We need a small benchtop robot arm for labs that run a plate reader or washer all evening. Someone now swaps microplates by hand every few minutes. It should take plates from one rack, put them on the instrument's tray, then stack them in a second rack. Plan on 400 a year, at no more than 2,200 euros each to build. We're a small lab-instrument workshop: 25,000 euros is all there is for tooling, and two people assemble with hand tools.

Plates are ordinary ANSI/SLAS ones, up to 200 g full, in stacks of 18 (each extra plate adds 13 mm). Our racks exist already and weigh up to 60 N full. Measured from the plate's centre, outward and sideways, a rack rests on 25 mm spots at (64, ±49) and (-53, ±58.5) mm. It drops over a 6.4 mm pin at (64, -49), and its lowest plate sits through a central opening on a seat 3.5 mm above the other spots. It's no taller than its stack. The instrument may stand on either long side, and its tray needs the plate within 1 mm.

Keep the base within 850 x 260 mm and the whole thing under 600 mm high and 18 kg, so one person can move it. People will reach in while it runs: the arm mustn't press on a hand with more than 20 N. A 20 N push at the highest point mustn't tip it over. If the power fails it must neither drop its plate nor sink. It gets wiped with 70% ethanol and plates do get spilled on it, so liquid has to stay away from the mains. It plugs in with a normal IEC lead (C14 inlet), 100 to 240 V, and takes its commands over RS-232 on a 9-pin D connector.

**Design reasoning**

## What the stacks and the hands ask

The lowest plate's top lies 128.9 mm above the bench, so the top of 18 plates lies at 128.9 + 17 x 13 = 349.9 mm. A carried plate hangs 25.9 mm under an arm that starts at 135 mm, so passing over a rack that tall takes 241 mm of lift. I give it 262 mm.

The other load cases are a 2 N plate, a 60 N rack, a hand under or beside the arm, and a power cut at any moment.

## One swinging arm between two racks

| Choice | Taken | Alternative | Why it loses |
|---|---|---|---|
| Layout | central tower, one swinging arm | trolley along the base | the racks are 548 mm apart, and a tray beside the base needs another horizontal axis |
| | | two-link arm | frees the tray's position, but adds a motor and wiring through an elbow |
| Lift | Tr12x3 screw | toothed belt | needs a brake to hold in a power cut |
| Grip | spring closes, motor opens | motor closes | needs power or a lock to hold the plate |
| Covers | formed sheet | injection moulding | tools for a 741 mm cover don't suit the tooling budget |

The reach is 274 mm. A tray square to the base then has its plate's near end at 274 - 64 = 210 mm, 95 mm clear of the base's side. The price is that the tray must lie on this circle, with the plate's length pointing at the tower.

## A lift that stays up and lands softly

The screw's lead angle is atan(3 / (π x 10.5)) = 5.2°. Against a friction angle near 9° for acetal on steel, the arm stays up unpowered.

A screw could also crush a hand, so the carriage only rests on its nut. When the arm lands, the nut runs on down two shoulder screws, up to 11 mm, and releases a switch that stops the motor. The arm then presses with its own weight, estimated at 14 N. Lifting the feet on the arm's side would take about 144 x 102 / (274 + 102) = 39 N.

Rising is harder. With the motor trimmed to 120 N mm, the screw pushes 120 / (5.25 x tan 14°) = 92 N. Less the weight, that is 78 N. At the top, 25 mm stays free between arm and tower cover.

## A grip that a power cut can't open

A spring pushes a crosshead, on a ball bushing, along a rod, and two 22 mm links draw the jaws together equally. On an 81.5 mm wide plate the spring gives about 0.69 x (77 - 46.6) = 21 N and the links stand at 39°. Each jaw gets 21 / 2 x tan 39° = 8.5 N, or an estimated 3.9 N after friction. With 0.6 between neoprene and polystyrene, the pads hold 2 x 3.9 x 0.6 = 4.7 N against the plate's 2 N. A 45 N linear stepper opens the jaws against the spring's 24 N.

The links press hardest when the jaws are nearly open. They stand at 54.5° there, and a hand between the jaws gets 24 / 2 x tan 54.5° = 16.8 N from each side. Links that opened to 74.5° would grip a plate with 13.6 N a side, but press a hand with 27 / 2 x tan 74.5° = 49 N. A hand held off centre also takes half of the 5.4 N at which the arm swings away: 19.5 N.

The pads open to 89.5 mm, 4 mm a side clear of the plate's body, and close to 78.5 mm.

To find a plate, the open gripper sinks until the plate's top lifts a small wheel by 0.5 mm and trips a switch. Screwing the wheel in or out sets how deep the pads bite, in 0.125 mm steps.

## The pivot, and wiring that must not wind up

An 18-tooth pulley drives 120 teeth. One full motor step is 1.8 x 18 / 120 = 0.27°, or 1.3 mm at the gripper, so the driver must run at quarter steps (0.32 mm) or finer. The driver trims the motor to 220 N mm, at the price of slower swings. That becomes 220 x 120 / 18 = 1,467 N mm at the tower, which is 5.4 N at the gripper and 1,467 / 75 = 19.6 N where the arm leaves the tower. The motor's full 280 N mm would press a hand there with 25 N.

Two 6005 bearings, 32 mm apart between centres, take the tipping moment: 78 x 274 / 32 = 670 N each, about a tenth of their static rating.

The wiring passes up the hollow spindle and twists, so a lug on the tower meets a rubber-sleeved stop at both ends of 340°. The 20° dead sector lies at 45° to the base, clear of both racks and of a tray set square to either long side.

## Mains below, liquid above

A 6 mm aluminium plate inside the housing carries pivot, racks and electrics. It weighs 636 x 200 x 6 x 2.7e-6 = 2.1 kg; steel would add 3.9 kg and use up the mass allowance. Racks stand on discs screwed through the deck into plates on posts, so the formed deck is squeezed between them but not bent.

Every deck hole at the mains end lies over a drip tray. Its sides are open 3 mm beyond the chassis edge, and liquid runs off there to drains in the floor. Rubber grommets close the tray round the posts, where plain holes would leave gaps of 1 mm. A collar 20 mm above the deck surrounds the pivot. What gets through the 3.5 mm between collar and tower can still wet the chassis, so the mains supply stands on 6 mm spacers: on a flat plate with open edges, a puddle of water is at most 2 x 2.7 = 5.4 mm deep.

## Pieces, materials and processes

| Pieces | Material | Process | What it asks |
|---|---|---|---|
| Housing, deck | ABS V0 | thermoform, rout, paint | draft, one wall; heights taken from routed seats |
| Tower shells | ABS | thermoform, trim, paint | draft, one wall |
| Chassis, rack plates, motor plate, turntable | aluminium 6061-T6 | laser, drill, tap; turntable bored | flat shapes |
| Bearing housing, posts, thumb wheel | aluminium 6061-T6 | turn | lead-ins for the bearings |
| Mast | aluminium 6061-T6 | saw extruded angle, mill | foot and rail seat in one set-up |
| Arm, carriage, top plate, crosshead, fingers | aluminium 6061-T6 | mill | round inside corners |
| Spindle, bearing spacer | steel C45 | turn | both bearing seats in one chucking |
| Arm cover, drip tray | aluminium 5052-H32 | laser, bend | holes clear of bends |
| Connector panel, vent plate | steel DC01 | laser; panel bent | paint left off at earth contacts |
| Flags, links, sole plate | stainless 304 | laser | one thickness |
| Jaw slides | stainless 303 | mill | edges and pin hole in one set-up |
| Discs; gripper body, feeler | acetal | turn; mill | chamfers |
| Pads | neoprene | die-cut | one thickness |

Motors, linear guide, lead screw, bearings, pulleys, belt, energy chain, 24 V supply, mains inlet, switches and sensors are bought.

## Putting it together

1. Fit posts, pivot, board and, on its spacers, the supply to the chassis, and lower it into the housing.
2. Add connector panel, rack plates with the drip tray and its grommets, swing motor and belt, then deck and discs.
3. Bolt turntable, mast and rail to the spindle. At the bench, run the lead screw through nut and carriage and press on its two bearings. Then slide these into seats in turntable and top plate, 0.02 mm over size, with retaining compound, so no pressing force passes the balls.
4. Build gripper and feeler into the arm, and screw it to the carriage.
5. Bond the tower shells into one sleeve, lower it over the mast and screw it on.

## Check against the brief

| Target | Verdict |
|---|---|
| 2,200 euros, 25,000 euros tooling, 400 a year | not costed; formed covers, laser-cut plates and bought drives serve it. Quotes, and the hours two people need with hand tools, have to be added up before release |
| Base 850 x 260, height 600 mm | met: 743 x 230 over the pilot lamp, 522 high |
| 18 kg | estimated 14.7 kg; to be weighed |
| 18 plates a stack | met: 241 of 262 mm lift used; a whole evening's run is to be tested |
| Racks | footing met: pin, four spots and raised seat as given; 60 N goes into the posts. Reaching the lowest plate isn't shown: the rack must let in a 30 mm arm from the tower's side and open jaws 107.5 mm wide, so its drawing must be asked of the buyer |
| Tray on either long side | met for a tray on the arm's circle that holds its plate 110 mm or more above the bench: 340° of swing. Whether the instrument's tray does so is open until the buyer names its height and its plate's direction |
| Within 1 mm | to be tested |
| 20 N on a hand | down: estimated 14 N, or 16 N with a full plate, to be tested. Sideways: 5.4 N at the gripper, but 19.6 N where the arm leaves the tower is too near the limit to count as met; the trimmed motor's torque has to be measured and brought well below 20 x 75 x 18 / 120 = 225 N mm. Up: 78 N, missed. Between the jaws: met, with 16.8 N, or 19.5 N off centre, before friction |
| 20 N push at the top | tips at about 144 x 102 / 522 = 28 N, or (144 x 102 - 12 x 172) / 522 = 24 N with the arm and a full plate out on that side; to be tested |
| Power cut | spring and screw hold; to be tested with a full plate and wet pads |
| Ethanol, spills | ethanol to be tested. Spills, and the supply's cooling on its spacers, to be tested: the tray is closed round the posts and the supply stands 6 mm above the chassis, 0.6 mm clear of a puddle of 5.4 mm at most, but 3.5 mm stay open between collar and tower, and what comes through can also drip on the controller, which carries 24 V. What runs off the deck's end passes over the C14 inlet, which still needs a drip edge above it |
| C14, 100 to 240 V, RS-232 | mains met: C14 inlet, 100 to 240 V supply. RS-232: two 9-pin D ports are there, but the board's circuit is still to be designed and tested |

Weak spots, of which I accept only the second:
- An arm stalled while rising crossways may tip an unloaded base. Three M5 threads under the chassis allow it to be fixed to a platform.
- Each jaw takes about 25 N, friction included, to push open wide enough for a plate. A plate put in by hand needs the jaws opened first.
- The feeler wheel catches only the last 4 mm of the plate's end, so a plate lying well off lengthwise is missed. How far plates can shift in the racks and on the tray is a question for the buyer; if it's more than 4 mm, the wheel must move outward.

To be done next; the model below doesn't have it yet, and it holds up the release: make the lift yield before a rising arm presses with 20 N. Trimming its motor further leaves too little. On the slickest screw that still holds the arm up, 20 + 14 = 34 N at the nut allows 34 x 5.25 x tan 10.4° = 33 N mm, and lifting a full plate takes 16 x 5.25 x tan 14° = 21 N mm before any friction in guide and motor. What has to be worked out is a spring between nut and carriage that carries 16 N, gives way below 34 N and trips a switch, with travel enough for the motor to stop. That also keeps the base down: tipping takes about 144 x 102 / (274 - 102) = 85 N at the gripper, less some 10 N for the arm's own overhang.

design.py (build123d, millimetres) builds the pieces and their assembly, and ends with product, the parts list, where each made piece names the folder of its shop programs. Its other words: bodies: what moves as one, the first standing still; joins: how the copies of a body hold; joints: a tree, each at 0 in the pose drawn; after: joints that move first; holds_by: the pair that keeps a setting, or hand, or load; loose: taken away before the rest moves; stops: copies that meet at the end of a range; loops: pins that close a linkage; couples: gears, screws, belts and cables; followers: pushed along until they touch; springs: their two ends; cables: drawn only; order: each copy with the way it comes from, and how far; show: about six seconds of the product at work; comes_out: pulls right out; prop: only held or worked on; in_place: wound, tied or threaded where it sits; carries: the load of its use; yearly: how many are made in a year; spec: the ratings, loads, sizes and flows of such a product; turn: leaves its place by turning; aside: pushed off its place meanwhile. Part 1 of 4:

FILE: design.py
"""Benchtop microplate handler: a tower swings on a long base and lifts an arm with a spring-closed gripper."""
from functools import cache
from math import acos, asin, cos, degrees, radians, sin, sqrt, tan

from build123d import *


# ---- Covers of the base; z counts from the bench
FOOT_D, FOOT_H = 20, 3
TUB_L, TUB_W, TUB_WALL, TUB_DRAFT, TUB_R = 735, 222, 6.7, 1.2, 3
KEEL_L, NOTCH_Z, END_W, END_Z = 686, 74, 203, 15  # the corners are notched, and the ends raised for the fingers
LEDGE_Z, LEDGE_R, BAND_L, BAND_W, BAND_R, LIP, RIM_Z = 82, 2, 731, 218, 4, 2.4, 95
WINDOW_W, WINDOW_H, WINDOW_Z, WINDOW_R = 184, 52, 49, 3.5  # the sill clears a D-sub hood 16.5 thick
HATCH_X, HATCH_L, HATCH_W, HATCH_R = -347.5, 28, 168, 6  # the air inlet, at the end away from the mains
TAB_ROOM, TAB_ROOM_X, TAB_ROOM_R, TAB_SKIN = (32, 184), 345.1, 8.5, 3.5  # under the panel's tab the floor stays shut, and backs the sill
LAMP_D, LAMP_Y, LAMP_Z = 6.5, -78, 53
DECK_L, DECK_W, DECK_R, DECK_WALL, DECK_DRAFT, DECK_EDGE = 741, 230, 8, 4, 3.5, 5
SKIRT_Z, DECK_Z, PLINTH_L, PLINTH_R, PLINTH_Z, COLLAR_D, COLLAR_Z = 93, 112, 348, 52, 125, 180, 132
ROOT_INSET, THINNED = 2.5, 0.25  # the sheet at the plinth's root, and under its top
DISC_D, DISC_H, CENTRE_H, RECESS = 25.4, 3, 6.5, 1.5
PIN_D, PIN_H, PIN_NOSE, PIN_FLATS, PIN_FLAT_Z = 6.4, 11, 6, 5.5, 2.2
PIN_SHANK, PIN_SHANK_L, PIN_STUD = 5.5, DISC_H + DECK_WALL - RECESS, 12  # the shank passes disc and deck, and seats on the rack plate
REACH = 274  # from the tower's axis to the middle of a rack, and of the gripper
PIN_XY, SEAT_XY = (338, -49), [(338, 49), (221, 58.5), (221, -58.5)]
SPARE_D, SPARE_XY = 8, [(183, 87), (216, 95), (249, 87)]
BAND_SCREW_Z, BAND_SCREW_Y, BOSS, BOSS_Z = 87.5, 78, 12, 82.5
ENDS = [Rot(), Rot(0, 0, 180)]  # the two rack stations

# ---- Inside the base
CHASSIS_L, CHASSIS_W, CHASSIS_T, PLATE_T, PLATE_R, SHEET = 636, 200, 6, 5, 8, 1.5
FLOOR_SEAT_D, FLOOR_SEAT_Z, FLOOR_SPACER = 20, FOOT_H + 4, 6  # routed from the tool's side, so that no height depends on the formed floor
FLOOR_Z = FLOOR_SEAT_Z + FLOOR_SPACER
CHASSIS_Z = FLOOR_Z + CHASSIS_T
RACK_X, RACK_W, RACK_T, RACK_Z = (175, 346), 206, 6, DECK_Z - DECK_WALL
POST_D, POST_THREAD, POST_H, POST_XY = 12, 13, RACK_Z - RACK_T - CHASSIS_Z, [(x, y) for x in (195, 300) for y in (-92, 92)]
FLOOR_XY = [(x, y) for x in (-270, 0, 270) for y in (-88, 88)]
FOOT_XY = [(x, y) for x in (-295, 295) for y in (-92, 92)]
DOCK_XY, DRAIN_D = [(-150, -70), (-150, 70), (100, 70)], 8  # M5, for the three thumbscrews of an instrument's joining platform
TAB_X, TAB_W, TAB_SLOT, TAB_XY = 303, 166, (7.5, 4.5), [(311, y) for y in (-72, -38, 58, 74)]
VENT_X, VENT_SLOT, VENT_PITCH, VENTS = 360.5, (18, 4), 8, 19
SUPPLY, SUPPLY_XY, SUPPLY_PITCH, EARTH_XY = (99, 82, 30), (240, 35), 55, (282, -24)
PANEL_EARTH_XY = (333, -50)
BOARD, BOARD_XY, BOARD_POST, BOARD_HOLES = (130, 100, 1.6), (120, -22), 8, (120, 90)
TRAY_X, TRAY_LIP, TRAY_XY = (168, 350.5), 10, [(x, y) for x in (232, 322) for y in (-96, 96)]
TRAY_Z = RACK_Z - RACK_T - BOARD_POST - SHEET
GROMMET_D, GROMMET_L = 16, 8  # these close the tray round its posts, and are drawn stretched on them
HEADERS = {"supply": (56, 28), "fan": (58, 12), "jack": (58, 0), "port C": (58, -13), "port B": (58, -30), "port A": (42, -43),
           "lamp": (-48, -43), "home": (-58, -28), "swing": (-36, 43), "mast": (-6, 43), "arm": (24, 43)}

# ---- Connector panel: (across, up) from the foot of the panel, which leans with the end wall
PANEL_W, PANEL_H, PANEL_STEP = 188, 60, 3.5
PANEL_X = TUB_L / 2 + (CHASSIS_Z - FOOT_H) * tan(radians(TUB_DRAFT)) - TUB_WALL - 0.2
PANEL = Pos(PANEL_X, 0, CHASSIS_Z) * Rot(0, TUB_DRAFT, 0) * Plane.YZ.location
FAN, FAN_T, FAN_PITCH, FAN_HOLE, FAN_AT = 40, 10, 32, 38, (-68.5, 32.5)
INLET, INLET_PITCH, INLET_FLANGE, INLET_AT, ROCKER_U, ROCK = (81, 25, 45), 92, 3, (10.5, 39), -29, 12
ROCKER_W, ROCKER_Z, TRUNNION, ROCKER_STEM = 10, 2.5, (1.2, 13), (6, 5, 9)  # the stem meets the walls of its well at both ends
CLICK_D, CLICK_WIRE, CLICK_COILS, CLICK_FREE, CLICK_SEAT, CLICK_PLUNGER = 3, 0.35, 9, 11.5, 2, 6  # the plunger in the stem, and its spring
BLADE_W, BLADE_L, BLADE_T, BLADE_SLOPE, RIDGE = 5, 8, 0.5, 20, 10.5  # the contact blade; its ridge lies so far under the rocker's pivot
CLICK_REACH = (RIDGE * cos(radians(BLADE_SLOPE)) - CLICK_D / 2) / cos(radians(ROCK + BLADE_SLOPE)) + CLICK_D / 2
CLICK_L = CLICK_SEAT + CLICK_REACH - CLICK_PLUNGER
BLADE_DROP = BLADE_L / 2 * tan(radians(BLADE_SLOPE))
STEM_SWEEP = 2 * ROCKER_STEM[2] * sin(radians(ROCK)) + ROCKER_STEM[1] * cos(radians(ROCK))
PORT_V = 12.5
PORTS = {"A": ((-27, PORT_V), 9, 25), "B": ((14.7, PORT_V), 15, 33.3), "C": ((57, PORT_V), 9, 25)}  # DE-9, DA-15, DE-9: place, poles, screw pitch
JACK_AT, TRIM_AT, TRIM_D = (82.5, PORT_V), (-8, 11), 5.5

# ---- Pivot and swing drive
PIVOT_D, PIVOT_H, PIVOT_PCD, PIVOT_BORE, PIVOT_SKIRT, HARNESS_D, HARNESS_Z = 80, 65, 66, 41, 21, 16, 10
PRESS, BEARING_FIT, SLIP = 0.02, 0.01, 0.02  # a dowel's hole and a pivot bearing's seat are so much under size, a journal and a sliding seat over
BIG_BEARING, SMALL_BEARING = (25, 32, 47, 12), (8, 12.5, 22, 7)  # 6005 and 608: bore, inner ring, outside, width
RELIEF_D = 16  # behind a 608, clear of its inner ring
SMALL_SEAT_D = SMALL_BEARING[2] + SLIP  # the 608s are pressed on the lead screw first; their outer rings then slide in, with retaining compound
SPINDLE_BORE, BORE_CHAMFER, SHOULDER_D, SHOULDER_H, FLANGE_D, FLANGE_H, FLANGE_PCD, NUT_H, NUT_THREAD = 15, 0.5, 31, 2, 56, 7.5, 42, 7, 9
KEYWAY, KEYWAY_R, WASHER_T, RING_D, RING_L = 5, 10.4, 1.25, 30, PIVOT_H - PIVOT_SKIRT - 2 * BIG_BEARING[3]  # for an MB5 tab washer; the ring between the bearings
PIVOT_Z = CHASSIS_Z + PIVOT_H
FLAG_Z = PIVOT_Z + SHOULDER_H + FLANGE_H
BIG_PULLEY, SMALL_PULLEY, PULLEY_H, TEETH_Z, TEETH_H, BELT_W, BELT_T, CENTRES = 113.8, 16.4, 19, 5.5, 12, 9, 1.2, 110.6  # 3M, 120 and 18 teeth, 6.4 of them in mesh
MOTOR, MOTOR_H, MOTOR_PITCH, MOTOR_PILOT, MOTOR_SHAFT, MOTOR_THREAD, TENSION = 42, 34, 31, 22, 24, 4.5, 4  # NEMA 17
MOTOR_TURN = 45  # the swing motor stands cornerwise, so that the belt passes between its screws
FLAG_R, VANE_R, STOP_D, STOP_CORE, STOP_H, STOP_R, SENSOR_R, SENSOR_PITCH = 47, 54, 12, 8, 7, 68, 54.5, 19
POSE, DEAD_AT, DEAD = 37, -45, 10  # the arm's direction as drawn; the middle and half the width of the sector it can't reach
LUG_W = 2 * STOP_R * sin(radians(DEAD)) - STOP_D
NECK_W, NECK_R, NECK_AT = 7.5, 4, SENSOR_R + 4  # the lug's neck stays clear of the sensor, however far the stop's sleeve gives
STOP_XY = (-STOP_R * cos(radians(DEAD_AT)), -STOP_R * sin(radians(DEAD_AT)))
SWING_SENSOR = Rot(0, 0, DEAD_AT) * Pos(-SENSOR_R, 0, 0)
SWING = [DEAD_AT + DEAD - POSE, DEAD_AT - DEAD + 360 - POSE]

# ---- Tower: x along the arm
TOWER = Rot(0, 0, POSE)
TOWER_D, TOWER_Z, TOWER_H, TOWER_CHAMFER, SHELL_WALL, SEAM = 176, 135.5, 386.5, 11.5, 3, 0.5
STRAP_W, STRAP_R, STRAP_Z, BOND = 16, 3, 5, 0.2  # bonded behind the seam
ROOF_DRAFT = 1.2  # the top falls away from the seam
FLAT_X, BROW_Z, BROW_RISE, SLOT_W, SLOT_H, SLOT_R = 75, 353, 8, 56, 358, 6  # at the top of its stroke the arm leaves 25 for a finger
TABLE_D, TABLE_T, TABLE_Z = 168, 12, FLAG_Z + SHEET + PULLEY_H
MAST_Z = TABLE_Z + TABLE_T
MAST, MAST_H, MAST_X, MAST_Y, SEAT_W, SEAT = (140, 60, 8), 375, -68, 40, 16, 1.5  # an extruded angle
WEB_X, WEB_Y = MAST_X + MAST[2], MAST_Y - MAST[2]  # its inner faces
MAST_FEET = [(60, MAST_Y - 4), (0, MAST_Y - 4), (MAST_X + 4, 25), (MAST_X + 4, -10)]
SHELL_Y, SHELL_ZS, SHELL_POST, SHELL_POST_H, REAR_Y, REAR_ZS, REAR_BOSS = 36, (165, 315, 465), 12, 50, 12, (235, 400), (24, 20)
STROKE, LEAD, SCREW_D, SCREW_X, NUT_D, NUT_PITCH, NUT_FLANGE_D, NUT_FLANGE = 262, 3, 12, -33, 20, 28, 42, 5  # Tr12x3
# The carriage only rests on the nut. When the arm lands on anything the nut runs on down two shoulder screws and lets go of a switch: the arm presses with its own weight
NUT_FLOAT, GUIDE_D, GUIDE_L = 0.5, 4, 16
GIVE = GUIDE_L - NUT_FLANGE
RAIL_X, RAIL_L, RAIL_PITCH, RAIL_Z, BLOCK_H, BLOCK_PITCH, BLOCK_THREAD = 35, 350, 40, MAST_Z + 10, 16, 25, 4  # size 15 miniature guide
RAIL_W, BLOCK_W, BLOCK_SEAT, CHANNEL_W = 15, 32, 2.5, 32.5  # rail and block each lie against one edge of a wider seat
CHANNEL_X = RAIL_X + (CHANNEL_W - BLOCK_W) / 2
RAIL_ZS = [RAIL_Z + 15 + RAIL_PITCH * k for k in range(9)]

# ---- Arm: z counts from its underside
ARM_Z = MAST_Z + 9
ARM = TOWER * Pos(0, 0, ARM_Z)
ARM_X, TIP_X, ARM_W, ARM_H, COVER_T, BACK_T, ARM_RAIL, TIP_T, SKIN, ARM_R = 58, 292, 30, 71, 2, 2.5, 10, 8, 2, 1.5
FACE_Y, BACK_Y, NOSE_X = COVER_T - ARM_W / 2, ARM_W / 2 - BACK_T, TIP_X - COVER_T
COVER_XS, SCREW_ZS = (78, 173, 268), (6.5, ARM_H - 6.5)
TAIL_X, TAIL_Z, TAIL_H, TAIL_R, HEAD_X, TONGUE_X, GROOVE, TAIL_STEP = -54, 15, 16, 8, 12, 92, 7, 6  # carriage
BLOCK_Y = WEB_Y + SEAT - BLOCK_H
CARRIAGE_Y = BLOCK_Y + BLOCK_SEAT
TOP_BUMPER, TOP_T, TOP_X, TOP_Y, TOP_XS, SPACER_H = 4, 10, -2, -24, (-40, -9), 40
TOP_Z = ARM_Z + TAIL_Z + TAIL_H + STROKE + TOP_BUMPER
LIFT_MOTOR_Z, COUPLING_H, LIFT_SENSOR, FLAG_YS, FLAG_W, LIFT_FLAG_Z = TOP_Z + TOP_T + SPACER_H, 25, (WEB_X, 25, TOP_Z - 14), (7, 14), 8, TAIL_Z + 4.5
COUPLING_Z, COUPLING_PITCH = LIFT_MOTOR_Z - MOTOR_SHAFT - 0.5, 14  # its middle, and its set screws

# ---- Harness. Two looms of loose, fine-stranded ETFE cores in braided sleeves take the swing over 230 of free length, between plastic bushes.
# Their plugs pass bushes and grommet endwise, before the pivot is bolted down. The arm's loom then hangs in an energy chain, 20 clear of the lead screw.
LOOM, CLIP_T, CLIP_OFFSET, HARNESS_CLIP, CABLE_CLIP = 3.4, 1.2, 9, 6.4, 3.2
CHASSIS_CLIP, CARRIAGE_CLIP = (-CLIP_OFFSET, 56, CHASSIS_Z), (RAIL_X, FACE_Y, 62)
MAST_CLIPS = [(MAST_X + MAST[2] / 2, MAST_Y - MAST[1], z) for z in (170, 340, 400)]
CHAIN, CHAIN_FLOOR, CHAIN_Y, CHAIN_Z, CHAIN_PITCH = (15, 24, 10), 1.5, -34, 54, 12  # an end bracket; the middle of the moving one
CHAIN_PLATE_Y, CHAIN_PLATE_T = -8, 3
CHAIN_R = (HEAD_X - WEB_X - 2 * CHAIN_PLATE_T - CHAIN[2]) / 2
CHAIN_FIXED_Z = ARM_Z + CHAIN_Z + STROKE / 2

# ---- Gripper, drawn open. ANSI/SLAS 1-2004 plates are 85.48 wide at the flange, 80.5 to 82.3 above it
GRIP = ARM * Pos(REACH, 0, 0)
PALM, SOLE_T, SLIDE_W, SLIDE_T, PLAY = (36, 80, 7.2), 1.5, 19, 3, 0.1
FINGER, FINGER_Z, FINGER_BEVEL, LEG_W, ARCH_H, FINGER_PITCH, PAD_Z = (41, 7, 13.5), -16, 6, 6.5, 5, 9, 3.1
PAD, PAD_T, PAD_PROUD, PAD_FIT = 5, 3, 1, 0.5  # a plug, squeezed into its pocket; the screw behind it sets it out
OPEN, JAW_TRAVEL = 89.5, 5.5  # between the pads
FINGER_Y = OPEN / 2 + PAD_PROUD + FINGER[1] / 2
LINK, LINK_W, LINK_PIN, KNEE_Y, SPREAD, JAW_PIN_X = 22, 5, 2.5, 2.8, 17.9, 6  # the links stand at 37 to 40 degrees on a plate, and at 54 when open: steeper ones would press a hand too hard
KNEE_X, KNEE_SHUT = (JAW_PIN_X - sqrt(LINK**2 - spread**2) for spread in (SPREAD, SPREAD - JAW_TRAVEL))
KNEE_PIN_L, JAW_PIN_L = 16, 5
GRIP_TRAVEL, JAW_PIN_Y, LINK_Z = KNEE_X - KNEE_SHUT, KNEE_Y + SPREAD, SLIDE_T - PALM[2]
PALM_XY, SOLE_XY = [(x, y) for x in (-13, 13) for y in (-10, 10)], [(x, y) for x in (-13.8, 13.8) for y in (-33, 33)]
CROSS_W, CROSS_X, CROSS_H, CROSS_FOOT, CROSS_R, CROSS_FOOT_Z = 16, (-33.5, 4.5), 52, (9, 10), 2.5, 2
ROD_D, ROD_L, ROD_Z, BUSHING_D, BUSHING_L, PUSH_Z = 6, 65, 20, 12, 35, 45  # the push rod and the spring lie in one line
CROSS = GRIP * Pos(KNEE_X, 0, 0)
SPRING_D, SPRING_WIRE, SPRING_COILS, SPRING_FREE, SPRING_POCKET = 10, 1, 20, 77, 32  # 24 N open, 21 N on a plate
SPRING_X = CROSS_X[1] - SPRING_POCKET
SPRING_L = NOSE_X - TIP_T - REACH - KNEE_X - SPRING_X
CROSS_GAP, FOOT_PLAY = 0.5, 0.3  # under the crosshead and beside its foot
CROSS_SOLE, KNEE_PIN_Z = ARM_RAIL + CROSS_GAP, LINK_Z - 1.5
BRACKET, BRACKET_X, BRACKET_YS, ACTUATOR, ACTUATOR_PITCH, ACTUATOR_PILOT, ACTUATOR_THREAD = (6, 24, 47), 184, (-6.5, 6.5), 20, 16, 15, 2.5
WHEEL_X, WHEEL_D, WHEEL_H, WHEEL_Z, STEM_D = 213, 6.5, 3.5, -12, 4
WELL_X, WELL_Z, FEELER, FEELER_Y, FEEL, FEELER_BORE = (197, 229), 5, (20, 18, 17), 3.3, 0.9, 9.5
FLATS, FLATS_Z, FLATS_H, WHEEL_THREAD, DETENT_Z = 3.2, 3.5, 7.5, 7.5, 8  # four clicks a turn, 0.125 each; screwed right in, the wheel ends above the sole, so that its zero can be found
SWITCH, SWITCH_PITCH, SWITCH_LUG, BUTTON, BUTTON_X = (20, 6.4, 10), 9.5, 3.5, 1.5, 6  # it trips at 0.5 and bottoms at 1.1
SWITCH_X, SWITCH_Y, SWITCH_Z, FEELER_STOP = WHEEL_X - BUTTON_X, 7, WELL_Z + FEELER[2] + BUTTON, WELL_Z + FEELER[2] + FEEL
LANDING_X, LANDING_Z = SCREW_X + 10 + BUTTON_X, TAIL_Z + BUTTON - FEEL  # the switch on the carriage, pressed by the nut's flange

# ---- The plate that it handles: 96 flat wells, to ANSI/SLAS 1-2004 to 4-2004
SBS_FLANGE, SBS_BODY, SBS_R, SBS_WALL, SBS_FLOOR = (127.76, 85.48, 2.41), (124, 81.5, 14.35), 3.2, 1.2, 2.5
SBS_WELLS, SBS_PITCH, SBS_WELL_D, SBS_WELL_H = (12, 8), 9, 6.9, 10.7
MICROPLATE = Pos(REACH, 0, DECK_Z - RECESS + CENTRE_H - SBS_FLOOR)  # it lies on the input station's centre disc, without a rack
TRIP, PAD_SQUEEZE = 0.5, 0.1  # the plate lifts the feeler so far, and the pads give so much under the closing spring
PICK = MICROPLATE.position.Z + SBS_BODY[2] - ARM_Z - WHEEL_Z - TRIP  # the lift at which the arm finds it
ON_PLATE = KNEE_X - JAW_PIN_X + sqrt(LINK**2 - (SPREAD - (OPEN - SBS_BODY[1]) / 2 - PAD_SQUEEZE) ** 2)  # where it stops the crosshead

# ---- Screws: standard, thread, length. Those of the drives, the tower and the arm that touch no ABS are set with thread-locking compound, which no join names
SCREWS = {
    "Floor screw": ("ISO7046", 4, 16), "Chassis screw": ("ISO7046", 4, 16), "Supply screw": ("ISO7046", 3, 16), "Rack screw": ("ISO7046", 4, 16),
    "Disc screw": ("ISO7046", 4, 12), "Centre screw": ("ISO7046", 4, 16), "Band screw": ("ISO7046", 3, 8), "Mast screw": ("ISO7046", 4, 20),
    "Shell screw": ("ISO7046", 3, 10), "Bracket screw": ("ISO7046", 3, 16), "Fan screw": ("DIN7971", 3.9, 13), "Inlet screw": ("ISO7045", 3, 10),
    "Tab screw": ("ISO7380", 4, 6), "Earth screw": ("ISO7045", 4, 6), "Board screw": ("ISO7045", 3, 6), "Pivot screw": ("ISO7380", 4, 12),
    "Motor screw": ("ISO7380", 3, 8), "Sensor screw": ("ISO7380", 3, 6), "Table screw": ("ISO4762", 4, 40), "Rail screw": ("ISO4762", 3, 12),
    "Block screw": ("ISO4762", 3, 30), "Flag screw": ("ISO7380", 3, 6), "Top screw": ("ISO4762", 4, 16),
    "Spacer screw": ("ISO4762", 3, 50), "Boss screw": ("ISO7380", 3, 14), "Root screw": ("ISO7380", 3, 8), "Cover screw": ("ISO7380", 3, 6),
    "Actuator screw": ("ISO4762", 2, 8), "Switch screw": ("ISO4762", 2, 10), "Palm screw": ("ISO7046", 2, 12), "Sole screw": ("ISO7046", 2, 6),
    "Finger screw": ("ISO7045", 2.5, 6), "Pad screw": ("ISO4026", 4, 6), "Pulley screw": ("ISO4026", 3, 6), "Coupling screw": ("ISO4026", 3, 6),
    "Stop screw": ("ISO7380", 4, 12), "Clip screw": ("ISO7380", 3, 6), "Panel earth screw": ("ISO7045", 4, 8), "Rod screw": ("ISO4026", 3, 8),
    "Tray screw": ("ISO7045", 3, 6), "Plate screw": ("ISO7380", 3, 8), "Chain screw": ("ISO7380", 3, 6)}
PITCH, CLEAR = {2: 0.4, 2.5: 0.45, 3: 0.5, 4: 0.7, 5: 0.8}, {2: 2.4, 2.5: 2.9, 3: 3.4, 4: 4.5}
SINK, SUNK_HEAD = {2: 4.4, 3: 6.3, 4: 9.4}, {2: 3.8, 3: 5.5, 4: 8.4}  # ISO 15065 countersinks, and the rims of ISO 7046 heads
COUNTERBORE_D, COUNTERBORE_H = 6, 4  # for M3 cap screws
HEADS = {"ISO4762": {2: (3.8, 2), 3: (5.5, 3), 4: (7, 4)}, "ISO7380": {3: (5.7, 1.65), 4: (7.6, 2.2)},
         "ISO7045": {2: (4, 1.6), 2.5: (5, 2.1), 3: (5.6, 2.4), 4: (8, 3.1)}, "DIN7971": {3.9: (7.5, 2.25)}}

X, Y, Z = Vector(1, 0, 0), Vector(0, 1, 0), Vector(0, 0, 1)
RISE, SINKS = (Align.CENTER, Align.CENTER, Align.MIN), (Align.CENTER, Align.CENTER, Align.MAX)


def level(points, z):
    return [(x, y, z) for x, y in points]


def square(pitch, x=0, y=0):
    return [(x + i * pitch / 2, y + j * pitch / 2) for i in (-1, 1) for j in (-1, 1)]


def both_ends(points):
    return [*points, *((-x, -y) for x, y in points)]


def spots(points, out, frame=Location()):
    """A place at each point, its z along out."""
    return [frame * Plane(p, z_dir=out).location for p in points]


def drill(points, out, d, depth):
    with Locations(*spots(points, out)):
        Cylinder(d / 2, depth, align=SINKS, mode=Mode.SUBTRACT)


def tap(points, out, d, depth):
    """Blind threads, with the core hole two pitches deeper."""
    drill(points, out, d, depth)
    drill(points, out, d - PITCH[d], depth + 2 * PITCH[d])


def sink(points, out, d, depth):
    """Clearance holes, countersunk for ISO 7046 heads."""
    drill(points, out, CLEAR[d], depth)
    with Locations(*spots(points, out)):
        Cone(d / 2, SINK[d] / 2, (SINK[d] - d) / 2, align=SINKS, mode=Mode.SUBTRACT)


def block(xs, ys, zs, mode=Mode.ADD):
    with Locations((xs[0], ys[0], zs[0])):
        Box(xs[1] - xs[0], ys[1] - ys[0], zs[1] - zs[0], align=Align.MIN, mode=mode)


def round_(d, z0, z1, mode=Mode.ADD):
    with Locations((0, 0, z0)):
        Cylinder(d / 2, z1 - z0, align=RISE, mode=mode)


def either_side(size):
    return (-size / 2, size / 2)


# ---- Hole patterns that two pieces share
BAND_HOLES = [([(s * BAND_L / 2, s * y, BAND_SCREW_Z) for y in (-BAND_SCREW_Y, BAND_SCREW_Y)], s * X) for s in (1, -1)] + [([(0, s * BAND_W / 2, BAND_SCREW_Z)], s * Y) for s in (1, -1)]
BAND_SPOTS = [place for points, out in BAND_HOLES for place in spots(points, out)]
BOSS_SPOTS = [Rot(0, 0, a) * Pos(size / 2 - LIP, y, BOSS_Z) for a, size, y in
              [(a, BAND_L, y) for a in (0, 180) for y in (-BAND_SCREW_Y, BAND_SCREW_Y)] + [(90, BAND_W, 0), (270, BAND_W, 0)]]
PIVOT_XY, FLANGE_XY = square(PIVOT_PCD / sqrt(2)), square(FLANGE_PCD / sqrt(2))
SUPPLY_HOLES = [(SUPPLY_XY[0] + x, SUPPLY_XY[1]) for x in either_side(SUPPLY_PITCH)]
BOARD_POSTS = [(BOARD_XY[0] + x, BOARD_XY[1] + y) for x in either_side(BOARD_HOLES[0]) for y in either_side(BOARD_HOLES[1])]
SWING_SENSOR_XY = [tuple((SWING_SENSOR * Pos(0, y)).position)[:2] for y in either_side(SENSOR_PITCH)]
MAST_CHAIN_HOLES = [Vector(WEB_X, CHAIN_PLATE_Y, CHAIN_FIXED_Z + z) for z in either_side(CHAIN_PITCH)]
CARRIAGE_CHAIN_HOLES = [Vector(HEAD_X, CHAIN_PLATE_Y, CHAIN_Z + z) for z in either_side(CHAIN_PITCH)]
LIFT_SENSOR_HOLES = [Vector(LIFT_SENSOR) + Z * z for z in either_side(SENSOR_PITCH)]
INLET_HOLES = [(INLET_AT[0] + u, INLET_AT[1]) for u in either_side(INLET_PITCH)]
PORT_HOLES = [(u + side, v) for (u, v), _, pitch in PORTS.values() for side in either_side(pitch)]
SHELL_POST_XY = (FLAT_X - SHELL_WALL - SHELL_POST / 2, -SHELL_Y)
SHELL_HOLES = [(FLAT_X, SHELL_Y, z) for z in SHELL_ZS] + [(FLAT_X, -SHELL_Y, SHELL_ZS[0])]
REAR_HOLES = [(WEB_X, REAR_Y, z) for z in REAR_ZS]
TOP_HOLES = [(x, MAST_Y, TOP_Z + TOP_T / 2) for x in TOP_XS]
BLOCK_HOLES = [(x, FACE_Y, z) for x, z in square(BLOCK_PITCH, RAIL_X, ARM_H / 2)]
NUT_XY = [(SCREW_X + x, 0) for x in either_side(NUT_PITCH)]
FLAG_HOLES = [Vector(TAIL_X, y, LIFT_FLAG_Z) for y in FLAG_YS]
COVER_HOLES = [Vector(x, FACE_Y, z) for x in COVER_XS for z in SCREW_ZS]
ROOT_HOLES = [Vector(COVER_XS[0], ARM_W / 2, z) for z in SCREW_ZS]
BRACKET_XY = [(BRACKET_X + BRACKET[0] / 2, y) for y in BRACKET_YS]
SWITCH_HOLES = [Vector(SWITCH_X + x, SWITCH_Y, SWITCH_Z + 7) for x in either_side(SWITCH_PITCH)]
LANDING_HOLES = [Vector(LANDING_X + x, FACE_Y, LANDING_Z + 7) for x in either_side(SWITCH_PITCH)]
ROD_LOCK = Vector(NOSE_X - TIP_T / 2, FACE_Y, ROD_Z)
JAWS = [GRIP * turn for turn in ENDS]


# ======== Base
def tub_size(z):
    """Length and width of the lower housing at a height."""
    return [size + 2 * (z - FOOT_H) * tan(radians(TUB_DRAFT)) for size in (TUB_L, TUB_W)]


@cache
def tub_bodies(top):
    """The outside of the lower housing, and the room within."""
    foot, crest = Vector(KEEL_L / 2, FOOT_H), Vector(tub_size(NOTCH_Z)[0] / 2, NOTCH_Z)
    low, high = foot - (crest - foot) / 4, crest + (crest - foot) / 4
    with BuildPart() as notch:
        with BuildSketch(Plane.XZ):
            Polygon(low, (high.X, low.Y), high, align=None)
        extrude(amount=TUB_W, both=True)
        with BuildSketch(Plane.XY.offset(top)):
            Rectangle(2 * TUB_L, END_W + 2 * (top - END_Z) * tan(radians(TUB_DRAFT)))
        extrude(amount=END_Z - top, taper=TUB_DRAFT, mode=Mode.SUBTRACT)
    with BuildPart() as tub:
        with BuildSketch(Plane.XY.offset(top)):
            Rectangle(*tub_size(top))
        extrude(amount=FOOT_H - top, taper=TUB_DRAFT)
        with Locations(*ENDS):
            add(notch.part, mode=Mode.SUBTRACT)
        edges = [e for e in tub.edges() if e.center().Z < top - 1]
        roots = [e for e in edges if abs(e.center().X) < crest.X - 8 and abs(e.center().Y) < END_W / 2 + 2 and e.center().Z > FOOT_H + 1 and e.length > 40]
        room = tub.part.fillet(TUB_R, roots)
        fillet(edges, TUB_R)
    return tub.part, offset(room, -TUB_WALL)


def make_lower_housing():
    outside, room = tub_bodies(RIM_Z + 15)
    with BuildPart() as housing:
        add(outside)
        split(bisect_by=Plane.XY.offset(LEDGE_Z), keep=Keep.BOTTOM)
        fillet(housing.edges().group_by(Axis.Z)[-1], LEDGE_R)
        with BuildSketch(Plane.XY.offset(LEDGE_Z)):  # the recessed band
            RectangleRounded(BAND_L, BAND_W, BAND_R)
        extrude(amount=RIM_Z - LEDGE_Z)
        add(room, mode=Mode.SUBTRACT)
        with BuildSketch(Plane.XY.offset(BOSS_Z - 0.5)):  # upright inside, for the deck's bosses
            RectangleRounded(BAND_L - 2 * LIP, BAND_W - 2 * LIP, BAND_R + 1)
        extrude(amount=RIM_Z, mode=Mode.SUBTRACT)
        with BuildSketch(Plane.YZ.offset(TUB_L / 2 - 12)):
            with Locations((0, WINDOW_Z)):
                RectangleRounded(WINDOW_W, WINDOW_H, WINDOW_R)
        extrude(amount=20, mode=Mode.SUBTRACT)
        with BuildSketch():  # the air inlet
            with Locations((HATCH_X, 0)):
                RectangleRounded(HATCH_L, HATCH_W, HATCH_R)
        extrude(amount=END_Z + TUB_WALL + 0.5, mode=Mode.SUBTRACT)
        with BuildSketch(Plane.XY.offset(END_Z + TAB_SKIN)):  # room for the panel's tab
            with Locations((TAB_ROOM_X, 0)):
                RectangleRounded(*TAB_ROOM, TAB_ROOM_R)
        extrude(amount=TUB_WALL, mode=Mode.SUBTRACT)
        drill(level(FLOOR_XY, FLOOR_Z), Z, FLOOR_SEAT_D, FLOOR_SPACER)
        drill(level(SUPPLY_HOLES + DOCK_XY, FOOT_H), -Z, DRAIN_D, TUB_WALL + 1)  # under the chassis: drains, and the way to its screws
        for points, out in BAND_HOLES:
            sink(points, out, 3, LIP + 1)
        sink(level(FLOOR_XY, FOOT_H), -Z, 4, TUB_WALL + 1)
        drill([(-DECK_L / 2, LAMP_Y, LAMP_Z)], -X, LAMP_D, 12)
    return housing.part


@cache
def deck_body(inset, bottom):
    """The deck's outside, or with an inset its inside; the collar runs on upward."""
    grow = (SKIRT_Z - bottom) * tan(radians(DECK_DRAFT)) - inset
    with BuildPart() as deck:
        for length, corner, top in ((DECK_L, DECK_R, DECK_Z), (PLINTH_L, PLINTH_R, PLINTH_Z + THINNED * bool(inset))):
            with BuildPart() as step:
                with BuildSketch(Plane.XY.offset(bottom)):
                    RectangleRounded(length + 2 * grow, DECK_W + 2 * grow, corner + grow)
                extrude(amount=top - inset - bottom, taper=DECK_DRAFT)
                fillet(step.edges().group_by(Axis.Z)[-1], DECK_EDGE - 0.8 * inset)
        with Locations((0, 0, PLINTH_Z - DECK_WALL)):
            Cone(COLLAR_D / 2 - inset + 0.7, COLLAR_D / 2 - inset - 0.3, COLLAR_Z - PLINTH_Z + 2 * DECK_WALL + 1, align=RISE)
        fillet(deck.faces().filter_by(Plane.XY).sort_by(Axis.Z)[-2].inner_wires()[0].edges(), 2 + inset)
    return deck.part


def make_deck():
    with BuildPart() as deck:
        add(deck_body(0, SKIRT_Z))
        add(deck_body(DECK_WALL, SKIRT_Z - 2), mode=Mode.SUBTRACT)
        with BuildPart(mode=Mode.SUBTRACT):  # inside, the sheet cuts the corner at the plinth's root
            with BuildSketch(Plane.XY.offset(RACK_Z)):
                RectangleRounded(PLINTH_L - 2 * ROOT_INSET, DECK_W - 2 * ROOT_INSET, PLINTH_R - ROOT_INSET)
            extrude(amount=DECK_EDGE, taper=36)
            Box(DECK_L, DECK_W - 2 * (DECK_WALL + 2), 2 * DECK_Z, mode=Mode.INTERSECT)
        split(bisect_by=Plane.XY.offset(COLLAR_Z), keep=Keep.BOTTOM)
        seats, pins = level(both_ends([(REACH, 0), *SEAT_XY]), DECK_Z), level(both_ends([PIN_XY]), DECK_Z)
        drill(seats + pins, Z, DISC_D + 0.4, RECESS)
        drill(seats, Z, CLEAR[4], DECK_WALL + 1)
        drill(pins, Z, PIN_SHANK + 0.5, DECK_WALL + 1)
        drill(level(both_ends(SPARE_XY), DECK_Z), Z, SPARE_D, DECK_WALL + 1)
    return deck.part


def deck_boss(top):
    """Bonded under the deck; x = 0 lies against the band."""
    with BuildPart() as boss:
        block((-BOSS, 0), either_side(BOSS), (0, top - DECK_WALL - BOSS_Z))
        drill([(0, 0, BAND_SCREW_Z - BOSS_Z)], X, 4, 8)
    return boss.part


def make_end_boss():
    return deck_boss(DECK_Z)


def make_side_boss():
    return deck_boss(PLINTH_Z + THINNED)


def flat_disc(bore):
    with BuildPart() as disc:
        round_(DISC_D, 0, DISC_H)
        chamfer(disc.edges().sort_by(Axis.Z)[-1], 1)
        drill([(0, 0, DISC_H)], Z, bore, DISC_H)
    return disc.part


def make_pin_disc():
    return flat_disc(PIN_SHANK + 0.1)


def make_seat_disc():
    with BuildPart() as disc:
        add(flat_disc(CLEAR[4]))
        sink([(0, 0, DISC_H)], Z, 4, DISC_H)
    return disc.part


def make_centre_disc():
    with BuildPart() as disc:
        round_(DISC_D, 0, CENTRE_H)
        fillet(disc.edges().sort_by(Axis.Z)[-1], 2)
        sink([(0, 0, CENTRE_H)], Z, 4, CENTRE_H)
    return disc.part


def make_locating_pin():
    with BuildPart() as pin:
        with BuildSketch(Plane.XZ):
            with BuildLine():
                Polyline((0.5, PIN_H), (0, PIN_H), (0, -PIN_STUD), (1.5, -PIN_STUD), (2, 0.5 - PIN_STUD), (2, -PIN_SHANK_L - 1.5), (1.5, -PIN_SHANK_L - 1.5), (1.5, -PIN_SHANK_L),
                         (PIN_SHANK / 2, -PIN_SHANK_L), (PIN_SHANK / 2, 0), (PIN_D / 2, 0), (PIN_D / 2, PIN_H - PIN_NOSE))
                TangentArc((PIN_D / 2, PIN_H - PIN_NOSE), (0.5, PIN_H), tangent=(0, 1))
            make_face()
        revolve(axis=Axis.Z)
        for side in (1, -1):  # spanner flats
            block(sorted((side * PIN_FLATS / 2, side * PIN_D)), either_side(PIN_D), (PIN_FLAT_Z, PIN_H), Mode.SUBTRACT)
    return pin.part


def make_chassis():
    with BuildPart() as chassis:
        with BuildSketch():
            RectangleRounded(CHASSIS_L, CHASSIS_W, PLATE_R)
        extrude(amount=CHASSIS_T)
        sink(level(both_ends(POST_XY) + PIVOT_XY, 0), -Z, 4, CHASSIS_T)
        sink(level(SUPPLY_HOLES, 0), -Z, 3, CHASSIS_T)
        drill(level(FLOOR_XY + both_ends(TAB_XY) + [EARTH_XY], CHASSIS_T), Z, 4, CHASSIS_T)
        drill(level([*BOARD_POSTS, CHASSIS_CLIP[:2]], CHASSIS_T), Z, 3, CHASSIS_T)
        drill(level(DOCK_XY, CHASSIS_T), Z, 5, CHASSIS_T)
    return chassis.part


def make_post():
    with BuildPart() as post:
        round_(POST_D, 0, POST_H)
        chamfer(post.edges().filter_by(GeomType.CIRCLE), 0.5)
        tap([(0, 0, POST_H)], Z, 4, POST_THREAD)
        tap([(0, 0, 0)], -Z, 4, POST_THREAD)
    return post.part


def make_rack_plate():
    """Carries a rack's five discs; the origin lies under the centre disc."""
    with BuildPart() as plate:
        with BuildSketch():
            with Locations((sum(RACK_X) / 2 - REACH, 0)):
                RectangleRounded(RACK_X[1] - RACK_X[0], RACK_W, PLATE_R)
        extrude(amount=RACK_T)
        with Locations((-REACH, 0, 0)):
            drill(level([PIN_XY, (REACH, 0), *SEAT_XY], RACK_T), Z, 4, RACK_T)
            drill(level(TRAY_XY, RACK_T), Z, 3, RACK_T)
            sink(level(POST_XY, RACK_T), Z, 4, RACK_T)
    return plate.part


def make_drip_tray():
    """Hangs under the rack plate, over supply, inlet and board. What seeps through the deck runs off its open sides, past the chassis, to the floor's drains."""
    near, far = TRAY_X
    with BuildPart() as tray:
        with BuildSketch(Plane.XZ) as section:
            Polygon((near, 0), (far, 0), (far, TRAY_LIP), (far - SHEET, TRAY_LIP), (far - SHEET, SHEET), (near + SHEET, SHEET), (near + SHEET, TRAY_LIP), (near, TRAY_LIP), align=None)
            fillet(section.vertices().group_by(Axis.Y)[1], SHEET)
            fillet(section.vertices().group_by(Axis.Y)[0], 2 * SHEET)
        extrude(amount=RACK_W / 2, both=True)
        drill(level(POST_XY, SHEET), Z, GROMMET_D, SHEET)
        drill(level(TRAY_XY, SHEET), Z, CLEAR[3], SHEET)
    return tray.part


def d_shape(pitch, grow):
    """The outline of a D-sub's shell."""
    with BuildSketch(mode=Mode.PRIVATE) as shell:
        Trapezoid(pitch - 6.6 + 2 * grow, 9 + 2 * grow, 80, rotation=180)
        fillet(shell.vertices(), 2.5 + grow)
    return shell.sketch


def make_connector_panel():
    """Its face lies on z = 0; the tab runs back over the chassis."""
    lean = radians(TUB_DRAFT)
    with BuildPart() as panel:
        with BuildSketch(Plane.YZ) as section:
            reach = PANEL_X - TAB_X
            tip, up = Vector(-reach * sin(lean), -reach * cos(lean)), Vector(cos(lean), -sin(lean)) * SHEET
            knee = Vector(SHEET * tan(radians(45) - lean / 2), -SHEET)
            Polygon((0, 0), tip, tip + up, knee, (PANEL_STEP, -SHEET), (PANEL_STEP, 0), align=None)
            fillet(section.vertices().sort_by_distance(knee)[0], SHEET)
            fillet(section.vertices().sort_by_distance((0, 0))[0], 2 * SHEET)
        extrude(amount=TAB_W / 2, both=True)
        block(either_side(PANEL_W), (PANEL_STEP, PANEL_H), (-SHEET, 0))
        with BuildSketch():
            with Locations(FAN_AT):
                Circle(FAN_HOLE / 2)
                with GridLocations(FAN_PITCH, FAN_PITCH, 2, 2):
                    Circle(2.1)
            with Locations(INLET_AT):
                RectangleRounded(INLET[0] + 0.6, INLET[1] + 0.6, 1)
            for at, _, pitch in PORTS.values():
                with Locations(at):
                    add(d_shape(pitch, 0.4))
            for points, d in ((INLET_HOLES, CLEAR[3]), (PORT_HOLES, 3.1), ([JACK_AT], 8.2), ([TRIM_AT], TRIM_D)):
                with Locations(*points):
                    Circle(d / 2)
        extrude(amount=-SHEET, mode=Mode.SUBTRACT)
        with Locations(PANEL.inverse()):
            drill([(*PANEL_EARTH_XY, CHASSIS_Z + 2)], Z, CLEAR[4], 3)
        with BuildSketch(Plane(PANEL.inverse() * Pos(0, 0, CHASSIS_Z + 2))):  # slots: the panel is pushed up to the formed wall
            with Locations(*TAB_XY):
                SlotOverall(*TAB_SLOT)
        extrude(amount=-3, mode=Mode.SUBTRACT)
    return panel.part


def make_vent_plate():
    with BuildPart() as plate:
        with BuildSketch():
            RectangleRounded(VENT_X - TAB_X, TAB_W, HATCH_R - 2)
            with Locations((-HATCH_X - (VENT_X + TAB_X) / 2, 0)), GridLocations(0, VENT_PITCH, 1, VENTS):
                SlotOverall(*VENT_SLOT, mode=Mode.SUBTRACT)
            with Locations(*[(x - (VENT_X + TAB_X) / 2, y) for x, y in TAB_XY]):
                Circle(2.5, mode=Mode.SUBTRACT)
        extrude(amount=SHEET)
    return plate.part


def make_controller():
    with BuildPart() as board:
        with BuildSketch():
            RectangleRounded(*BOARD[:2], 2)
            with GridLocations(*BOARD_HOLES, 2, 2):
                Circle(1.6, mode=Mode.SUBTRACT)
        extrude(amount=BOARD[2])
    return board.part


# ======== Pivot
def make_bearing_housing():
    _, _, seat, width = BIG_BEARING
    with BuildPart() as housing:
        round_(PIVOT_D, 0, PIVOT_H)
        chamfer(housing.edges().filter_by(GeomType.CIRCLE), 0.5)
        round_(PIVOT_BORE, 0, PIVOT_H, Mode.SUBTRACT)
        round_(seat - BEARING_FIT, PIVOT_H - width, PIVOT_H, Mode.SUBTRACT)
        round_(seat - BEARING_FIT, 0, PIVOT_SKIRT + width, Mode.SUBTRACT)
        round_(seat + 1, 0, PIVOT_SKIRT - 1, Mode.SUBTRACT)
        chamfer(housing.edges().filter_by(GeomType.CIRCLE).filter_by(lambda e: abs(2 * e.radius - seat) < 0.1 and round(e.center().Z) in (PIVOT_SKIRT - 1, PIVOT_H)), 0.4)  # lead-ins
        tap(level(PIVOT_XY, 0), -Z, 4, 12)
        tap(level(PIVOT_XY, PIVOT_H), Z, 4, 9)
        drill([(0, PIVOT_D / 2, HARNESS_Z)], Y, HARNESS_D, PIVOT_D / 2)
    return housing.part


SEAT_END = PIVOT_SKIRT - PIVOT_H  # where the lower bearing's seat ends, from the spindle's shoulder
SPINDLE_TOP = MAST_Z - 1 - PIVOT_Z

def make_spindle():
    journal, end = BIG_BEARING[0], SEAT_END - NUT_THREAD
    with BuildPart() as spindle:
        round_(journal, end, SEAT_END)  # M25x1.5
        round_(journal + BEARING_FIT, SEAT_END, 0)
        round_(SHOULDER_D, 0, SHOULDER_H)
        round_(FLANGE_D, SHOULDER_H, SHOULDER_H + FLANGE_H)
        round_(journal - 0.04, SHOULDER_H, SPINDLE_TOP)
        rims = spindle.edges().filter_by(GeomType.CIRCLE).sort_by(Axis.Z)
        chamfer([rims[0], rims[-1]], 1)
        round_(SHOULDER_D, SEAT_END - 1, SEAT_END + 2, Mode.SUBTRACT)  # thread relief
        round_(journal - 2.2, SEAT_END - 1, SEAT_END + 2)
        round_(SPINDLE_BORE, end, SPINDLE_TOP, Mode.SUBTRACT)
        chamfer(spindle.edges(Select.LAST).filter_by(GeomType.CIRCLE), BORE_CHAMFER)
        with BuildSketch(Plane.YZ.offset(KEYWAY_R)):  # for the tab washer's tongue
            SlotCenterPoint((0, end), (0, SEAT_END - 0.5), KEYWAY)
        extrude(amount=KEYWAY, mode=Mode.SUBTRACT)
        drill(level(FLANGE_XY, SHOULDER_H + FLANGE_H), Z, 4, FLANGE_H)
    return spindle.part


def make_bearing_spacer():
    """Between the inner rings: the spindle is pressed in and the nut tightened against it, and not through the balls."""
    return tube(RING_D, BIG_BEARING[0] + 0.2, RING_L)


def make_motor_plate():
    with BuildPart() as plate:
        with BuildSketch():
            with Locations((PIVOT_D / 2, -PIVOT_D / 2 - 2)):
                RectangleRounded(CENTRES + PIVOT_D - 8, PIVOT_D + 18, PLATE_R, align=(Align.MAX, Align.MIN))
            Circle(FLANGE_D / 2 + 1, mode=Mode.SUBTRACT)
            with Locations(*PIVOT_XY):
                Circle(CLEAR[4] / 2, mode=Mode.SUBTRACT)
            with Locations((-CENTRES, 0)):  # slots, to tension the belt
                SlotCenterToCenter(TENSION, MOTOR_PILOT + 0.5, mode=Mode.SUBTRACT)
                with PolarLocations(MOTOR_PITCH / sqrt(2), 4, 45 + MOTOR_TURN, rotate=False):
                    SlotCenterToCenter(TENSION, 3.6, mode=Mode.SUBTRACT)
        extrude(amount=PLATE_T)
        drill(level(SWING_SENSOR_XY, PLATE_T), Z, 3, PLATE_T)
        drill(level([STOP_XY], PLATE_T), Z, 4, PLATE_T)
    return plate.part


def make_swing_flag():
    """Its vane darkens the sensor from home to the near stop, so the controller always knows which way home lies. Its lug meets the stop from either side."""
    with BuildPart() as flag:
        with BuildSketch() as outline:
            Circle(VANE_R)
            Polygon((0, 0), (-2 * VANE_R, 0), -2 * VANE_R * X.rotate(Axis.Z, DEAD_AT), align=None, mode=Mode.INTERSECT)
            Circle(FLAG_R)
            RectangleRounded(STOP_R + 4, LUG_W, 2, align=(Align.MAX, Align.CENTER))
            fillet(outline.vertices().filter_by(lambda v: abs(abs(v.Y) - LUG_W / 2) < 0.01 and v.X > -VANE_R), 2)
            with Locations(*[(-NECK_AT, y) for y in either_side(NECK_W + 2 * NECK_R)]):
                Circle(NECK_R, mode=Mode.SUBTRACT)
            Circle(BIG_BEARING[0] / 2 + 0.15, mode=Mode.SUBTRACT)
            with Locations(*FLANGE_XY):
                Circle(CLEAR[4] / 2, mode=Mode.SUBTRACT)
        extrude(amount=SHEET)
    return flag.part


# ======== Tower
def make_turntable():
    with BuildPart() as table:
        round_(TABLE_D, 0, TABLE_T)
        round_(BIG_BEARING[0], 0, TABLE_T, Mode.SUBTRACT)
        drill([(SCREW_X, 0, TABLE_T)], Z, SMALL_SEAT_D, SMALL_BEARING[3])
        drill([(SCREW_X, 0, TABLE_T)], Z, RELIEF_D, TABLE_T)
        drill(level(FLANGE_XY, TABLE_T), Z, CLEAR[4], TABLE_T)
        sink(level([*MAST_FEET, SHELL_POST_XY], 0), -Z, 4, TABLE_T)
    return table.part


MAST_PLACE = Pos(MAST_X, MAST_Y, MAST_Z) * Rot(0, 0, -90)
SEAT_EDGE = RAIL_X - MAST_X - RAIL_W / 2


def make_mast():
    """The origin is the foot of the angle's heel."""
    long, short, wall = MAST
    with BuildPart() as mast:
        block((0, wall), (0, long), (0, MAST_H))
        block((0, short), (0, wall), (0, MAST_H))
        block((wall - SEAT, wall), (SEAT_EDGE, SEAT_EDGE + SEAT_W), (0, MAST_H), Mode.SUBTRACT)
        with Locations(MAST_PLACE.inverse()):
            drill([(RAIL_X, MAST_Y, z) for z in RAIL_ZS], Y, 3, wall)
            drill(TOP_HOLES, Y, CLEAR[4], wall)
            drill(REAR_HOLES, X, CLEAR[3], wall)
            drill(LIFT_SENSOR_HOLES + MAST_CHAIN_HOLES, X, 3, wall)
            tap(level(MAST_FEET, MAST_Z), -Z, 4, 10)
            tap(MAST_CLIPS, -Y, 3, 6)
            tap([(MAST_X + long, SHELL_Y, z) for z in SHELL_ZS], X, 3, 9)
    return mast.part


def make_shell_post():
    with BuildPart() as post:
        Box(SHELL_POST, SHELL_POST, SHELL_POST_H, align=RISE)
        tap([(0, 0, 0)], -Z, 4, 10)
        drill([(SHELL_POST / 2, 0, SHELL_ZS[0] - MAST_Z)], X, 3, SHELL_POST)
    return post.part


def make_top_plate():
    """The origin lies on the lead screw's axis."""
    with BuildPart() as plate:
        block((WEB_X - SCREW_X, TOP_X - SCREW_X), (TOP_Y, WEB_Y), (0, TOP_T))
        chamfer(plate.edges().filter_by(Axis.Z), 1.5)
        drill([(0, 0, 0)], -Z, SMALL_SEAT_D, SMALL_BEARING[3])
        drill([(0, 0, 0)], -Z, RELIEF_D, TOP_T)
        drill(level(square(MOTOR_PITCH), 0), -Z, CLEAR[3], TOP_T)
        drill(level(square(MOTOR_PITCH), 0), -Z, COUNTERBORE_D, COUNTERBORE_H)
        tap([(x - SCREW_X, WEB_Y, TOP_T / 2) for x in TOP_XS], Y, 4, 10)
    return plate.part


def make_carriage():
    """Its tail rests on the nut, a shoulder of its head lies against the ball block, and its tongue goes into the arm."""
    top, back = ARM_H - SKIN, TAIL_Z + TAIL_H
    with BuildPart() as carriage:
        with BuildSketch(Plane.XZ.offset(-FACE_Y)) as side:
            Polygon((TAIL_X, TAIL_Z), (HEAD_X, TAIL_Z), (HEAD_X, SKIN), (TONGUE_X, SKIN), (TONGUE_X, top), (HEAD_X, top), (HEAD_X, back), (TAIL_X, back), align=None)
            fillet(side.vertices().group_by(Axis.X)[1].sort_by(Axis.Y)[1:3], TAIL_R)
            chamfer(side.vertices().group_by(Axis.X)[-1], 3)
        extrude(amount=FACE_Y - CARRIAGE_Y)
        block((ARM_X - 0.5, TONGUE_X), (BACK_Y, CARRIAGE_Y), (0, ARM_H), Mode.SUBTRACT)
        block([CHANNEL_X + side for side in either_side(CHANNEL_W)], (BLOCK_Y, CARRIAGE_Y), (0, ARM_H), Mode.SUBTRACT)
        block((TAIL_X, TAIL_X + TAIL_STEP), (BLOCK_Y, CARRIAGE_Y), (0, ARM_H), Mode.SUBTRACT)  # passes the home sensor
        block((HEAD_X - TAIL_R, TONGUE_X), (FACE_Y, FACE_Y + GROOVE), [ARM_H / 2 + side for side in either_side(GROOVE)], Mode.SUBTRACT)  # for the harness
        drill(BLOCK_HOLES, -Y, CLEAR[3], CARRIAGE_Y - FACE_Y)
        drill(BLOCK_HOLES, -Y, COUNTERBORE_D, COUNTERBORE_H)
        drill([(SCREW_X, 0, TAIL_Z)], -Z, NUT_D + 2 * NUT_FLOAT, TAIL_H)
        tap(level(NUT_XY, TAIL_Z), -Z, 3, 8)
        tap(FLAG_HOLES + CARRIAGE_CHAIN_HOLES, -X, 3, 6)
        tap([*COVER_HOLES[:2], CARRIAGE_CLIP], -Y, 3, 6)
        tap(LANDING_HOLES, -Y, 2, 4.5)
        tap([p - Y * BACK_T for p in ROOT_HOLES], Y, 3, 7)
    return carriage.part


def make_chain_plate():
    """Holds an end of the energy chain out from the mast, or from the carriage."""
    with BuildPart() as plate:
        with BuildSketch():
            with Locations((CHAIN_Y - CHAIN[0] / 2, 0)):
                RectangleRounded(CHAIN_PLATE_Y + 5 - CHAIN_Y + CHAIN[0] / 2, CHAIN[1], 2, align=(Align.MIN, Align.CENTER))
        extrude(amount=CHAIN_PLATE_T)
        for x, d in ((CHAIN_PLATE_Y, CLEAR[3]), (CHAIN_Y, 3)):
            drill([(x, y, CHAIN_PLATE_T) for y in either_side(CHAIN_PITCH)], Z, d, CHAIN_PLATE_T)
    return plate.part


def make_lift_flag():
    with BuildPart() as flag:
        with BuildSketch():
            with Locations((FLAG_YS[0] - 5, 0)):
                RectangleRounded(LIFT_SENSOR[1] - FLAG_YS[0] + 5, FLAG_W, 1, align=(Align.MIN, Align.CENTER))
            with Locations(*[(y, 0) for y in FLAG_YS]):
                Circle(CLEAR[3] / 2, mode=Mode.SUBTRACT)
        extrude(amount=SHEET)
    return flag.part


@cache
def tower_body(side, inset, bottom):
    """The tower's outside, or with an inset its inside, as the front (side 1) or the rear (side -1) shell has it."""
    radius, top = TOWER_D / 2 - inset, TOWER_H - inset
    rim = TOWER_H - TOWER_CHAMFER - inset * tan(radians(22.5))
    with BuildPart() as tower:
        with BuildSketch(Plane.XZ):
            Polygon((0, bottom), (radius, bottom), (radius, rim), (radius - 20, rim + 20), (0, rim + 20), align=None)
        revolve(axis=Axis.Z)
        split(bisect_by=Plane((0, 0, top), z_dir=(side * tan(radians(ROOF_DRAFT)), 0, 1)), keep=Keep.BOTTOM)
        if side > 0:  # the flat under the brow
            with BuildSketch(Plane.XZ) as flat:
                Polygon((FLAT_X, bottom - 10), (TOWER_D, bottom - 10), (TOWER_D, BROW_Z + (TOWER_D - FLAT_X) * BROW_RISE / (TOWER_D / 2 - FLAT_X)), (FLAT_X, BROW_Z), align=None)
                if inset:
                    offset(amount=inset)
            extrude(amount=TOWER_D, both=True, mode=Mode.SUBTRACT)
    return tower.part


def shell(side):
    with BuildPart() as half:
        add(tower_body(side, 0, 0))
        add(tower_body(side, SHELL_WALL, -5), mode=Mode.SUBTRACT)
        split(bisect_by=Plane((side * SEAM / 2, 0, 0), z_dir=(side, 0, 0)))
    return half.part


def make_rear_shell():
    return shell(-1)


def make_front_shell():
    with BuildPart() as front:
        add(shell(1))
        with BuildSketch(Plane.YZ.offset(FLAT_X - 2 * SHELL_WALL)):
            RectangleRounded(SLOT_W, 2 * SLOT_H, SLOT_R)
        extrude(amount=TOWER_D / 2, mode=Mode.SUBTRACT)
        sink([(x, y, z - TOWER_Z) for x, y, z in SHELL_HOLES], X, 3, SHELL_WALL)
    return front.part


STRAP_Y = sqrt((TOWER_D / 2 - SHELL_WALL) ** 2 - (STRAP_W / 2) ** 2) - BOND
